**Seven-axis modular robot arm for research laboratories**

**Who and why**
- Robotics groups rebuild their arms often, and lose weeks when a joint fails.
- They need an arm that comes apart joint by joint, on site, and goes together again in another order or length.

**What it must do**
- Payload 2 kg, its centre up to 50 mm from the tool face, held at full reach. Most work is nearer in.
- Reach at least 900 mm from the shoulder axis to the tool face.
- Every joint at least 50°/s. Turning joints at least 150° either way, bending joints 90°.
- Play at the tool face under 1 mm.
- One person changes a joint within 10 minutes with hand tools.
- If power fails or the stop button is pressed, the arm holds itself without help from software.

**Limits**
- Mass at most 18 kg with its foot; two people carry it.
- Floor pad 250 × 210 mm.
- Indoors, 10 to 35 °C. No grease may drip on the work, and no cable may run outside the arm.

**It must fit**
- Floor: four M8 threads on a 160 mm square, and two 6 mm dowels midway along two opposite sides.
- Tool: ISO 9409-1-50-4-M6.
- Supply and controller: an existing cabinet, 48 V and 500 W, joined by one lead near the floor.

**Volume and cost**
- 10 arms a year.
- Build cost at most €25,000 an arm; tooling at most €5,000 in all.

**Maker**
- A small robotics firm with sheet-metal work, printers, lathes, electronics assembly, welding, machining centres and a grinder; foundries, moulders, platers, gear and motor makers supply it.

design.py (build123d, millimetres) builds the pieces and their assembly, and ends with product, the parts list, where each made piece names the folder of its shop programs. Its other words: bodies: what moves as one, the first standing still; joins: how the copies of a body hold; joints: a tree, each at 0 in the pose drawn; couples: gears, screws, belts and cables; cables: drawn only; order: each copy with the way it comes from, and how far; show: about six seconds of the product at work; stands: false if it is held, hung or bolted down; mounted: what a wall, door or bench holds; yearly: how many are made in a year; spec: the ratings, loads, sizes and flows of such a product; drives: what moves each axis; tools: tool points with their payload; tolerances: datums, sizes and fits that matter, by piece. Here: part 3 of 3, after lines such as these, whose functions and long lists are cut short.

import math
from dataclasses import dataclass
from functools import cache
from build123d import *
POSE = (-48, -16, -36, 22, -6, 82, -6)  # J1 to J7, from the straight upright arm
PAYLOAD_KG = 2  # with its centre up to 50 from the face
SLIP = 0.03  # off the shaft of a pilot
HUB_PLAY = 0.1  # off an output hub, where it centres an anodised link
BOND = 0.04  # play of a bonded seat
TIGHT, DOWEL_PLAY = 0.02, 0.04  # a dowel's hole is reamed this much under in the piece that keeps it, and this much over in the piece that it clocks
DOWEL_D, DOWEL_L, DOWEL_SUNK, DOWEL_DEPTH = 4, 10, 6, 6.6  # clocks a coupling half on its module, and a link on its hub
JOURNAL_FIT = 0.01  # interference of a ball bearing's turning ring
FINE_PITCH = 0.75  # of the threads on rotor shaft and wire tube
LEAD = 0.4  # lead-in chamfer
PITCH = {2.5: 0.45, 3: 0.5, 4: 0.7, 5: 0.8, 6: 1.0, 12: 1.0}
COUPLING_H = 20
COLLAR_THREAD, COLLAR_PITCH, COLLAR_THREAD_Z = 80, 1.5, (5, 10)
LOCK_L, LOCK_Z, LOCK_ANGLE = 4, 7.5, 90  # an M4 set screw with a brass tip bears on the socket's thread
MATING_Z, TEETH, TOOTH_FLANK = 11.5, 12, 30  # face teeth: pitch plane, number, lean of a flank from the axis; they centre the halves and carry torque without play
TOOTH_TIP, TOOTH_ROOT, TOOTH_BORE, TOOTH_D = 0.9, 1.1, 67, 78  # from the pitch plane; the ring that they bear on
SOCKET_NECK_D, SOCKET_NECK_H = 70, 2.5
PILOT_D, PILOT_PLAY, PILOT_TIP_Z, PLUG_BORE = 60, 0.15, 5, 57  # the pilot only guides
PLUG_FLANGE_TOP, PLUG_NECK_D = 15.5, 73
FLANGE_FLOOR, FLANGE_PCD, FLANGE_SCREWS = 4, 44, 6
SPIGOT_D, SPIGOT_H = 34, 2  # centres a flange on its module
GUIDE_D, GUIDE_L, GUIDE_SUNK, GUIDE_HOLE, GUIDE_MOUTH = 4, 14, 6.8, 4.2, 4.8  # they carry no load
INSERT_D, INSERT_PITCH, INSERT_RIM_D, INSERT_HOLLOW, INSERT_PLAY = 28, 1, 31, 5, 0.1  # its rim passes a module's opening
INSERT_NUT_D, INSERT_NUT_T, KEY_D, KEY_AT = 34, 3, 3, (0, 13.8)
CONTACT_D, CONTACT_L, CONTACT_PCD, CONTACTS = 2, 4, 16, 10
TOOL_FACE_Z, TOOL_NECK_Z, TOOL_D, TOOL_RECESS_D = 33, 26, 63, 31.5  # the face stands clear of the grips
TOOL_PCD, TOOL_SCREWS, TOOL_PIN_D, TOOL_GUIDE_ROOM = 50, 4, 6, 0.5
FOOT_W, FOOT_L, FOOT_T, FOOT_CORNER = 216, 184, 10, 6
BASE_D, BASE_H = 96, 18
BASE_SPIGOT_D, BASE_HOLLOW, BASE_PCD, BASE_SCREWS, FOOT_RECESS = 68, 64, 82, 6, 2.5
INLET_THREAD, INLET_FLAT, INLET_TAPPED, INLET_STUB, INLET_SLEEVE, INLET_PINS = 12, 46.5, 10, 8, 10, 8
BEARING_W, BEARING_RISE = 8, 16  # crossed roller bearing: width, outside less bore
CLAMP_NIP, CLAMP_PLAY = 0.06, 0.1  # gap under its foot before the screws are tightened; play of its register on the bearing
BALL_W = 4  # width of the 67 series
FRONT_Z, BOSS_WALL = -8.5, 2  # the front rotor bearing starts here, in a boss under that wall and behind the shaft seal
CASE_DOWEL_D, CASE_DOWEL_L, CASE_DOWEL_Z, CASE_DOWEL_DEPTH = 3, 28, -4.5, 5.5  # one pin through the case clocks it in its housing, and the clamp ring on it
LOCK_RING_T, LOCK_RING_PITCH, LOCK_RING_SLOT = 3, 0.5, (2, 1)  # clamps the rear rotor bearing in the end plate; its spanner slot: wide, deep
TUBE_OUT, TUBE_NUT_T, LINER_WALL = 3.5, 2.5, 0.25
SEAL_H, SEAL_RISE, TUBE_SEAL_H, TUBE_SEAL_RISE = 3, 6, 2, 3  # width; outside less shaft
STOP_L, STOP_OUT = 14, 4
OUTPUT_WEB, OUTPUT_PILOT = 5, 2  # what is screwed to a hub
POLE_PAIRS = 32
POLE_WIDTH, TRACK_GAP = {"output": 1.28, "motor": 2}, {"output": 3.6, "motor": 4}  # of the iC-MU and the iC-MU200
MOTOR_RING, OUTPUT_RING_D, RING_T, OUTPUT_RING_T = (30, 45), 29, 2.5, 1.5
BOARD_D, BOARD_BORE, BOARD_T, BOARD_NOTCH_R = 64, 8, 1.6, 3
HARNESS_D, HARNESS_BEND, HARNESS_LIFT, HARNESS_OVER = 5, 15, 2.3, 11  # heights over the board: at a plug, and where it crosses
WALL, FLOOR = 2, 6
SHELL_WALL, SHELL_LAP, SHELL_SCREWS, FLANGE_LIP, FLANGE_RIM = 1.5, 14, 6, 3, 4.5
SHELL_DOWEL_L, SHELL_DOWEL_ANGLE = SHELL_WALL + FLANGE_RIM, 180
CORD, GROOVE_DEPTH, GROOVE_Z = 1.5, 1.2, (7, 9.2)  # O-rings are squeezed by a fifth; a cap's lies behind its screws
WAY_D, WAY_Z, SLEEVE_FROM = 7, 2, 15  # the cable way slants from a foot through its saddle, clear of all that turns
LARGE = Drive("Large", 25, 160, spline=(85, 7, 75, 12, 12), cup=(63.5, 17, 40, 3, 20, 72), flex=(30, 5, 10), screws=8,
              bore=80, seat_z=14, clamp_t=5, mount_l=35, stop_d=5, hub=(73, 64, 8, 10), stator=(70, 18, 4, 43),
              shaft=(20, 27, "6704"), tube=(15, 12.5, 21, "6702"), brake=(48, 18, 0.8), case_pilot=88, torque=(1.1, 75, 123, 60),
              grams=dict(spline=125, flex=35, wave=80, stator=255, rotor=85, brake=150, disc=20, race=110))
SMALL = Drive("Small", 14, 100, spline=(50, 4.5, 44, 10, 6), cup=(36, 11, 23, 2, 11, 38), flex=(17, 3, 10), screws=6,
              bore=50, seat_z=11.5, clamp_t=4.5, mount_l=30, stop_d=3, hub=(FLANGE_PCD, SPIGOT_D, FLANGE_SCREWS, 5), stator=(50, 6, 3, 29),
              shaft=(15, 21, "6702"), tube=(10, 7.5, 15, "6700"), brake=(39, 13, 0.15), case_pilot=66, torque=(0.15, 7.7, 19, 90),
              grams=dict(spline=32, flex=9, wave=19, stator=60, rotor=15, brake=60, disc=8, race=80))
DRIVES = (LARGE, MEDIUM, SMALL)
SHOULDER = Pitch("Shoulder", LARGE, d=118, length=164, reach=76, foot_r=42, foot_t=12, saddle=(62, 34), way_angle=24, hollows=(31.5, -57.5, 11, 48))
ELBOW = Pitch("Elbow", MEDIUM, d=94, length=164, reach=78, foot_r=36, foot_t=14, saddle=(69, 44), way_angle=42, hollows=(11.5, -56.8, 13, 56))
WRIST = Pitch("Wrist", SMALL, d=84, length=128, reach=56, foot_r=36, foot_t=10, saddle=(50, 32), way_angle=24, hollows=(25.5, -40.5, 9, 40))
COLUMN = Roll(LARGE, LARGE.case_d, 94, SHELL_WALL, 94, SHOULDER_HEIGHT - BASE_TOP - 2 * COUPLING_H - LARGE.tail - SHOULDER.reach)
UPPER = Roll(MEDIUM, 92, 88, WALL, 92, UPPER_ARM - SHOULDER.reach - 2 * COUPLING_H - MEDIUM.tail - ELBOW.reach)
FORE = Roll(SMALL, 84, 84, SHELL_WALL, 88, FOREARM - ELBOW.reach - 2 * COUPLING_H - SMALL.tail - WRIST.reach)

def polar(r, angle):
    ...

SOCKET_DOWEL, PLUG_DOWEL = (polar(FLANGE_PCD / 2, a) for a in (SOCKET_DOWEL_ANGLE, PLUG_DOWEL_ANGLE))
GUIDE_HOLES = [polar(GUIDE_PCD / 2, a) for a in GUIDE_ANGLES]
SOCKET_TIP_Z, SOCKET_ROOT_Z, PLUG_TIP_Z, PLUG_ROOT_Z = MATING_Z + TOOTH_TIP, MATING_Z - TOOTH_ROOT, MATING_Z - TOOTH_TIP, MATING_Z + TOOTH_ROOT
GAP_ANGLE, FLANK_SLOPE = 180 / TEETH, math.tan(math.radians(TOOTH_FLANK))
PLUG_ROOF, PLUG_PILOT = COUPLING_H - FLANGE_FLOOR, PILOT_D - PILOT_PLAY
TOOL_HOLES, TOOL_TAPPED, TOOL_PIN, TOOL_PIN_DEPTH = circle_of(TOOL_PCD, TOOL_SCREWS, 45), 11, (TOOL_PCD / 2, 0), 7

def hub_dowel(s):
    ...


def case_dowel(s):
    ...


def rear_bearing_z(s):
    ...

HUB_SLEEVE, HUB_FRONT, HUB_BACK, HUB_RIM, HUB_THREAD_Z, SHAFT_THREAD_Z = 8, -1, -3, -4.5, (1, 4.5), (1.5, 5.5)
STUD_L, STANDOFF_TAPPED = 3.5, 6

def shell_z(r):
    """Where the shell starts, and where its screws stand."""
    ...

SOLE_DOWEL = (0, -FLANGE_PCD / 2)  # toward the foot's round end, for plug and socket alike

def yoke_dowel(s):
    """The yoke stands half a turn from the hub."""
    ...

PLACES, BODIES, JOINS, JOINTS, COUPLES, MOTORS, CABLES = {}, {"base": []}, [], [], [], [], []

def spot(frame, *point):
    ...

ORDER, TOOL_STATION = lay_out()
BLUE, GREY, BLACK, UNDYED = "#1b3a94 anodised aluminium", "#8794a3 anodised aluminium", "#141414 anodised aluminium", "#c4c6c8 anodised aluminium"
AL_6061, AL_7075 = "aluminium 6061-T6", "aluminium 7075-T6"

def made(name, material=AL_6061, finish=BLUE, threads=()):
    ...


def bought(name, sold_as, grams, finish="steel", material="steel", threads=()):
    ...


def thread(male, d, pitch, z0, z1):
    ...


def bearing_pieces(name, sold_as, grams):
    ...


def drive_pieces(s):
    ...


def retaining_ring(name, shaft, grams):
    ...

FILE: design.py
def rear_pieces(s):
    n, tracks = s.name, f"{POLE_PAIRS}/{POLE_PAIRS - 1} pole pairs of {POLE_WIDTH['output']} mm"
    return (made(f"{n} encoder hub", finish=UNDYED, threads=[thread(False, s.end_d, FINE_PITCH, *HUB_THREAD_Z)])
            | made(f"{n} lock ring", finish=UNDYED, threads=[thread(True, s.lock_thread, LOCK_RING_PITCH, LEAD, LOCK_RING_T)])
            | bought(f"{n} output encoder ring", f"magnetic ring, absolute encoder 19 bit, {tracks}, {s.tube_d} x {OUTPUT_RING_D}", 6, "dark grey plastic")
            | bought(f"{n} wave washer", f"wave spring washer for a {s.journal_seat} mm bearing, free height 2", 0.3, material="spring steel")
            | bought(f"{n} shaft seal", f"rotary lip seal {s.journal} x {s.journal + SEAL_RISE} x {SEAL_H}, NBR, with no spring", 0.8, "black rubber", "rubber NBR")
            | bought(f"{n} tube seal", f"rotary lip seal {s.tube_d} x {s.tube_d + TUBE_SEAL_RISE} x {TUBE_SEAL_H}, NBR, with no case, ordered to size", 0.1, "black rubber", "rubber NBR")
            | bought(f"{n} tube nut", f"thin panel nut M{s.tube_d} x {FINE_PITCH}, {s.tube_d + 2} across flats", round(0.1 * s.tube_d, 1), "nickel", "brass",
                     [thread(False, s.tube_d, FINE_PITCH, 0, TUBE_NUT_T)])
            | retaining_ring(f"{n} retaining ring", s.end_d, 0.8))


def standoff_piece(length):
    return bought(f"Standoff {length}", f"hexagon standoff M2.5 x {length}, male-female", 2, "brass", "brass",
                  [thread(True, 2.5, PITCH[2.5], 0, -STUD_L), thread(False, 2.5, PITCH[2.5], length, length - STANDOFF_TAPPED)])


def pitch_pieces(p):
    return (made(f"{p.name} housing") | made(f"{p.name} yoke") | made(f"{p.name} cap", finish=GREY) | {f"{p.name} O-ring": {"bought": f"ORING {p.bore - 2 * CORD:g}x{CORD}"}}
            | bought(f"{p.name} cable sleeve", f"cable bush: nylon tube {WAY_D} x {WAY_D - 1}, cut to {p.way_end - SLEEVE_FROM}", 0.4, "white plastic", "PA6"))


def dowel_piece(name, d, length):
    return bought(name, f"hardened dowel pin ISO 8734 {d} m6 x {length:g}", round(0.0062 * d * d * length, 1), material="bearing steel 100Cr6")


COLLAR_THREADS = [thread(False, COLLAR_THREAD, COLLAR_PITCH, *COLLAR_THREAD_Z)]
INSERT_THREADS = [thread(True, INSERT_D, INSERT_PITCH, 0, INSERT_NUT_T + 0.5)]
PIECES = {}
for some in (
    made("Foot", finish=BLACK), made("Base adapter"), made("Column housing"), made("Column head"), made("Upper arm housing"), made("Upper arm flange"), made("Upper arm shell"),
    made("Small roll housing"), made("Forearm flange"), made("Forearm shell"), made("Tool adapter"), made("Collar grip", "acetal (POM)", "black plastic"),
    made("Collar", threads=COLLAR_THREADS), made("Tool collar", threads=COLLAR_THREADS), made("Coupling plug", AL_7075),
    made("Coupling socket", AL_7075, threads=[thread(True, COLLAR_THREAD, COLLAR_PITCH, SOCKET_NECK_H, COLLAR_THREAD_Z[1])]), made("Driver board", "FR4", "green plastic"),
    *map(pitch_pieces, (SHOULDER, ELBOW, WRIST)), *map(drive_pieces, DRIVES), *map(rear_pieces, (LARGE, SMALL)), *map(standoff_piece, (20, 25)),
    bearing_pieces("Bearing 6704", "ball bearing 6704-2RS, 20 x 27 x 4", 6), bearing_pieces("Bearing 6702", "ball bearing 6702-2RS, 15 x 21 x 4", 3.6),
    bearing_pieces("Bearing 6700", "ball bearing 6700-2RS, 10 x 15 x 4", 2),
    bought("Motor encoder ring", f"magnetic ring, motor encoder 17 bit, {POLE_PAIRS}/{POLE_PAIRS - 1} pole pairs of {POLE_WIDTH['motor']} mm, {MOTOR_RING[0]} x {MOTOR_RING[1]}", 10, "dark grey plastic"),
    bought("Harness clip", f"split strain relief grommet for a {HARNESS_D} mm cable in a hole of {BOARD_BORE}", 0.3, "black rubber", "rubber NBR"),
    bought("Encoder reader", "magnetic encoder reader iC-MU, DFN16", 0.1, "black plastic", "epoxy"),
    bought("Commutation encoder reader", "magnetic encoder reader iC-MU200, QFN48", 0.15, "black plastic", "epoxy"),
    bought("Bus socket", "keyed socket and plug, Pico-Lock 2.0, 10-way, 4.5 A a pin on AWG 20", 1.2, "black plastic", "PA6"),
    bought("Motor socket", "keyed socket and plug, Nano-Fit, 3-way, 6.5 A", 1, "white plastic", "PA6"),
    bought("Brake socket", "keyed socket and plug, Nano-Fit, 2-way, 6.5 A", 1, "white plastic", "PA6"),
    bought("Socket insert", f"blind-mate connector insert, {CONTACTS} sockets, 60 V 8 A, rear mount", 9, "black plastic", "PBT-GF30", INSERT_THREADS),
    bought("Pin insert", f"blind-mate connector insert, {CONTACTS} pins, 60 V 8 A, rear mount", 9, "black plastic", "PBT-GF30", INSERT_THREADS),
    bought("Insert nut", f"slotted ring nut M{INSERT_D} x {INSERT_PITCH}", 1.3, "black plastic", "PBT-GF30", [thread(False, INSERT_D, INSERT_PITCH, 0, INSERT_NUT_T)]),
    bought("Lock screw", f"set screw M4 x {LOCK_L} with a brass tip", 0.3, "blackened steel", threads=[thread(True, 4, PITCH[4], 0, -LOCK_L)]),
    retaining_ring("Tool retaining ring", PLUG_NECK_D, 6.4),
    bought("Inlet", "panel connector M12 hybrid, 8 pins, 60 V 12 A", 15, "nickel", "brass", [thread(True, INLET_THREAD, PITCH[INLET_THREAD], 0, -INLET_STUB)]),
    bought("Inlet sleeve", f"cable bush: nylon tube 11 x 9, cut to {INLET_SLEEVE}", 0.4, "white plastic", "PA6"),
    {name: {"bought": f"ISO4762 {name.split()[1]}"} for name in PLACES if name.startswith("Screw M")},
    {"Foot screw": {"bought": "ISO10642 M5x20"}, "Cap screw": {"bought": "ISO10642 M3x6"}, "Shell screw": {"bought": "ISO7380 M4x6"}},
    dowel_piece("Dowel", DOWEL_D, DOWEL_L), dowel_piece("Case dowel", CASE_DOWEL_D, CASE_DOWEL_L), dowel_piece("Shell dowel", DOWEL_D, SHELL_DOWEL_L),
    dowel_piece("Guide pin", GUIDE_D, GUIDE_L), *(dowel_piece(f"Stop pin {s.stop_d}", s.stop_d, STOP_L) for s in DRIVES),
):
    PIECES |= some


# ---------------------------------------------------------------- limits of every fit; they are masked when the piece is anodised
def fit(d, at, size, position=0.03):
    """A round face, by a point of its axis."""
    return {"at": [round(v, 3) for v in at], "d": d, "size": size, "position": position}


def seats(face, *rounds, others=()):
    """Tolerances of a piece: a point of the face that it seats on, and its fits about z (diameter, z, size); the first of them is the register."""
    features = [fit(d, (0, 0, z), *limits) for d, z, *limits in rounds]
    return {"general": "ISO 2768-mK", "datums": [face, [rounds[0][0] / 2, 0, rounds[0][1]]], "features": [*features, *others]}


def stack_face(r, z):
    """A face in the stack that nips an output bearing."""
    return {"at": [r, 0, round(z, 3)], "place": 0.02}


def tight(point, z, d=DOWEL_D):
    return fit(d - TIGHT, (*point, z), "H7")


def free(point, z, d=DOWEL_D):
    return fit(d + DOWEL_PLAY, (*point, z), "H7")


def coupling_tolerances():
    """Any plug fits any socket. All flanks of the teeth are cut in one set-up, and held as the one that is listed."""
    flank, land, base_z = {"at": spot(Rot(0, 0, GAP_ANGLE / 2), (TOOTH_BORE + TOOTH_D) / 4, 0, MATING_Z), "place": 0.02}, PILOT_D / 2 - 3, BASE_H - FLOOR / 2
    plug = [flank, fit(PLUG_PILOT, (0, 0, PILOT_TIP_Z + 3), "h8", 0.05), *(fit(GUIDE_HOLE, (*at, PLUG_ROOF), "H11", 0.1) for at in GUIDE_HOLES)]
    return {"Coupling socket": seats([land, 0, 0], (SPIGOT_D - SLIP, -SPIGOT_H / 2, "h7"), (PILOT_D, PILOT_TIP_Z + 3, "H8", 0.05),
                                     others=[flank, free(SOCKET_DOWEL, FLANGE_FLOOR / 2), *(tight(at, SOCKET_ROOT_Z, GUIDE_D) for at in GUIDE_HOLES)]),
            "Coupling plug": seats([land, 0, COUPLING_H], (SPIGOT_D - SLIP, COUPLING_H + SPIGOT_H / 2, "h7"), others=[*plug, free(PLUG_DOWEL, PLUG_ROOF + FLANGE_FLOOR / 2)]),
            "Tool adapter": seats([0, land, TOOL_FACE_Z], (TOOL_RECESS_D, TOOL_FACE_Z - 3, "H7"), others=[*plug, fit(TOOL_PIN_D, (*TOOL_PIN, TOOL_FACE_Z - 3), "H7", 0.05)]),
            "Foot": seats([BASE_D / 2 - 1, 0, FOOT_T], (BASE_SPIGOT_D, FOOT_T - SPIGOT_H / 2, "H8")),
            "Base adapter": seats([BASE_D / 2 - 1, 0, 0], (BASE_SPIGOT_D - SLIP, -SPIGOT_H / 2, "h8"), (SPIGOT_D, base_z, "H7", 0.05), others=[tight(SOCKET_DOWEL, base_z)])}


def drive_tolerances(s):
    race_z, front_z, rear_z, pilot_z = s.seat_z + BEARING_W / 2, FRONT_Z + BALL_W / 2, rear_bearing_z(s) + BALL_W / 2, s.hub_face - OUTPUT_PILOT / 2
    stack_z, journals = s.core_z - s.stack / 2, [(s.journal + JOURNAL_FIT, z, "h5") for z in (front_z, rear_z)]
    return {f"{s.name} drive case": seats([s.case_d / 2 - 1, 0, 0], (s.race_d, race_z, "H7"), (s.spline_d, 1, "H7", 0.02), (s.journal_seat, front_z, "H7"), (s.case_pilot - SLIP, -3, "h7"),
                                          (s.stator_d + BOND, stack_z, "H7"), (s.journal + SEAL_RISE, -SEAL_H / 2, "H8", 0.05),
                                          others=[tight(case_dowel(s), s.case_top / 2, CASE_DOWEL_D), stack_face(s.race_d / 2 - 1, s.seat_z), stack_face(s.case_d / 2 - 1, s.case_top)]),
            f"{s.name} clamp ring": seats([s.race_d / 2 - 1, 0, s.race_top], (s.race_d + CLAMP_PLAY, s.race_top - 0.5, "H7"), (s.seal_d, s.race_top + 2, "H8", 0.05),
                                          others=[free(case_dowel(s), s.race_top + 1, CASE_DOWEL_D), stack_face(s.case_d / 2 - 1, s.case_top + CLAMP_NIP)]),
            f"{s.name} output hub": seats([s.bore / 2 + 1, 0, s.race_top], (s.bore, race_z, "h6"), (s.boss_d + SLIP, s.cup_h - 0.3, "H6", 0.02), (s.track_d - HUB_PLAY, pilot_z, "h8"),
                                          (s.hub_recess, pilot_z, "H7", 0.05), others=[tight(hub_dowel(s), s.hub_face - 3)]),
            f"{s.name} end plate": seats([0, s.plate_d / 2 - 1, s.can_end], (s.stator_d, s.can_end + 0.5, "h6"), (s.journal_seat, rear_z, "H7")),
            f"{s.name} rotor shaft": seats([s.journal / 2 + 0.5, 0, FRONT_Z], *journals, (s.end_d - SLIP, 1.5, "h6"), (s.rotor_seat - BOND, stack_z, "h7"))}


def encoder_hub_tolerances(s):
    return seats([s.end_d / 2 + 1, 0, HUB_SLEEVE], (s.end_d, HUB_SLEEVE - 2, "H7"), (s.tube_seat - JOURNAL_FIT, HUB_BACK + BALL_W / 2, "H6"), (MOTOR_RING[1] + BOND, HUB_BACK - 0.5, "H8", 0.05))


def on_ledge(s, below, *rounds, others):
    """A housing, which the drive lies on; below is the way (1 or -1) that z runs from there into the ledge."""
    return seats([s.case_d / 2 - 1.5, 0, 0], (s.case_pilot, 3 * below, "H7"), *rounds, others=[free(case_dowel(s), 3 * below, CASE_DOWEL_D), *others])


def on_hub(s, dowel_at, *rounds, others):
    return seats([s.track_d / 2 - 1, 0, s.hub_face], (s.track_d, s.hub_face - OUTPUT_PILOT / 2, "H8"), *rounds, others=[free(dowel_at, s.hub_face + 2), *others])

def roll_tolerances(r, housing, link):
    s, (start, screw_z), low, high, bore = r.drive, shell_z(r), FLOOR / 2 - r.drive.tail, r.top - FLOOR / 2, r.shell_d - 2 * SHELL_WALL
    limits, seat, pin = {housing: on_ledge(s, -1, (SPIGOT_D, low, "H7", 0.05), others=[tight(PLUG_DOWEL, low)])}, (SPIGOT_D, high, "H7", 0.05), tight(SOCKET_DOWEL, high)
    if r is COLUMN:
        return limits | {"Column head": on_hub(s, hub_dowel(s), seat, others=[pin])}
    return limits | {f"{link} flange": on_hub(s, hub_dowel(s), (bore - SLIP, start + 3, "h7"), others=[tight(polar((bore - FLANGE_RIM) / 2, SHELL_DOWEL_ANGLE), screw_z)]),
                     f"{link} shell": seats([(bore + r.shell_d) / 4, 0, start], (bore, start + 3, "H8", 0.05), seat, others=[pin, free(polar((bore + SHELL_WALL) / 2, SHELL_DOWEL_ANGLE), screw_z)])}


def pitch_tolerances(p):
    s, y = p.drive, 3 - p.reach
    sole = [fit(SPIGOT_D, (0, y, 0), "H7", 0.05), tight((0, y), SOLE_DOWEL[1])]
    return {f"{p.name} housing": on_ledge(s, 1, others=sole), f"{p.name} yoke": on_hub(s, yoke_dowel(s), others=sole)}


TOLERANCES = {}
for some in (coupling_tolerances(), *map(drive_tolerances, DRIVES), {f"{s.name} encoder hub": encoder_hub_tolerances(s) for s in (LARGE, SMALL)},
             roll_tolerances(COLUMN, "Column housing", "Column"), roll_tolerances(UPPER, "Upper arm housing", "Upper arm"), roll_tolerances(FORE, "Small roll housing", "Forearm"),
             *map(pitch_tolerances, (SHOULDER, ELBOW, WRIST))):
    TOLERANCES |= some


def move_to(*angles, seconds):
    return {"move": {f"J{k + 1}": angle - POSE[k] for k, angle in enumerate(angles)}, "seconds": seconds}


product = {
    "name": "Seven-axis modular robot arm",
    "yearly": 10,
    "pieces": PIECES,
    "bodies": BODIES,
    # "glue" is retaining compound on metal seats, and epoxy on plastics; it joins only pieces that stay together for life
    "joins": JOINS,
    # The ranges are the controller's. Just past them a roll joint's pin meets its lug, and a pitch joint's feet meet.
    "joints": JOINTS,
    "couples": COUPLES,
    "drives": MOTORS,
    "tools": [{"on": "Tool adapter-1", "at": spot(TOOL_STATION, 0, 0, TOOL_FACE_Z), "payload_kg": PAYLOAD_KG}],
    # Rails, from the control cabinet through the inlet, and on through every coupling and driver board:
    #   motor rail  48 V, 10.5 A (500 W), fused and clamped in the cabinet; three AWG 20 cores of 3.5 A each, and three of 4 A for the return of all rails
    #   stop rail   48 V, 1 A; one AWG 26 core. It alone feeds the brakes, and each board's 12 V for the gate drivers
    #   logic rail  48 V, 0.5 A; one AWG 26 core. Each board makes 5 V 0.2 A (encoders) and 3.3 V 0.1 A from it, or from the motor rail
    #   RS-485      one AWG 26 pair, terminated in the last module
    # Each of J1 to J7 has one driver board, which the black harness enters and leaves by its two bus sockets:
    #   motor       the board's three-phase bridge, 3.3 A lasting and 5.5 A at peak (the large motor is wound for 0.24 N m an ampere); red lead to the motor socket
    #   brake       from the stop rail through the board's low-side switch, pulsed to 24 V 0.2 A; white lead to the brake socket
    #   encoders    two readers on the board, facing the motor's and the output's ring; no cable
    #   sensors     three shunts, the voltages of motor rail and stop rail, and a thermistor, on the board
    # The stop button is on the cabinet, and each of its two channels opens both the motor rail and the stop rail. The gates go dead and the brakes
    # fall in with no help from software: what a sinking joint feeds back stays on the motor rail, and has no way to either. The logic stays up.
    # To free the arm without drive power, a hold-to-run key on the cabinet feeds the stop rail alone, and the chosen joint's board lifts its brake.
    # Each harness is ten loose, fine-stranded ETFE cores (1.3 and 0.8 across) in a soft braid, and each lead two or three, drawn as one cord. A harness is
    # potted in its insert with soft silicone, and gripped by the clip at its other end. Its crimps are threaded through before the plug's shell goes on;
    # it has slack to twist and to be drawn out to the coupling, which is not drawn
    "cables": CABLES,
    "order": ORDER,
    "tolerances": TOLERANCES,
    "stands": False,
    "mounted": ["Foot-1"],  # by four M8 bolts and two dowels, which belong to the floor and are not drawn
    "show": [
        move_to(-100, 30, 0, 75, 0, 75, -90, seconds=1.4),
        move_to(-100, 45, 0, 75, 0, 60, -90, seconds=0.6),
        move_to(-55, 10, 45, 75, -60, 50, 0, seconds=1.3),
        move_to(-10, 45, 0, 75, 0, 60, 90, seconds=1.3),
        move_to(*POSE, seconds=1.6),
    ],
    "spec": {"grams": 14000, "volts": 48, "watts": 500},
}
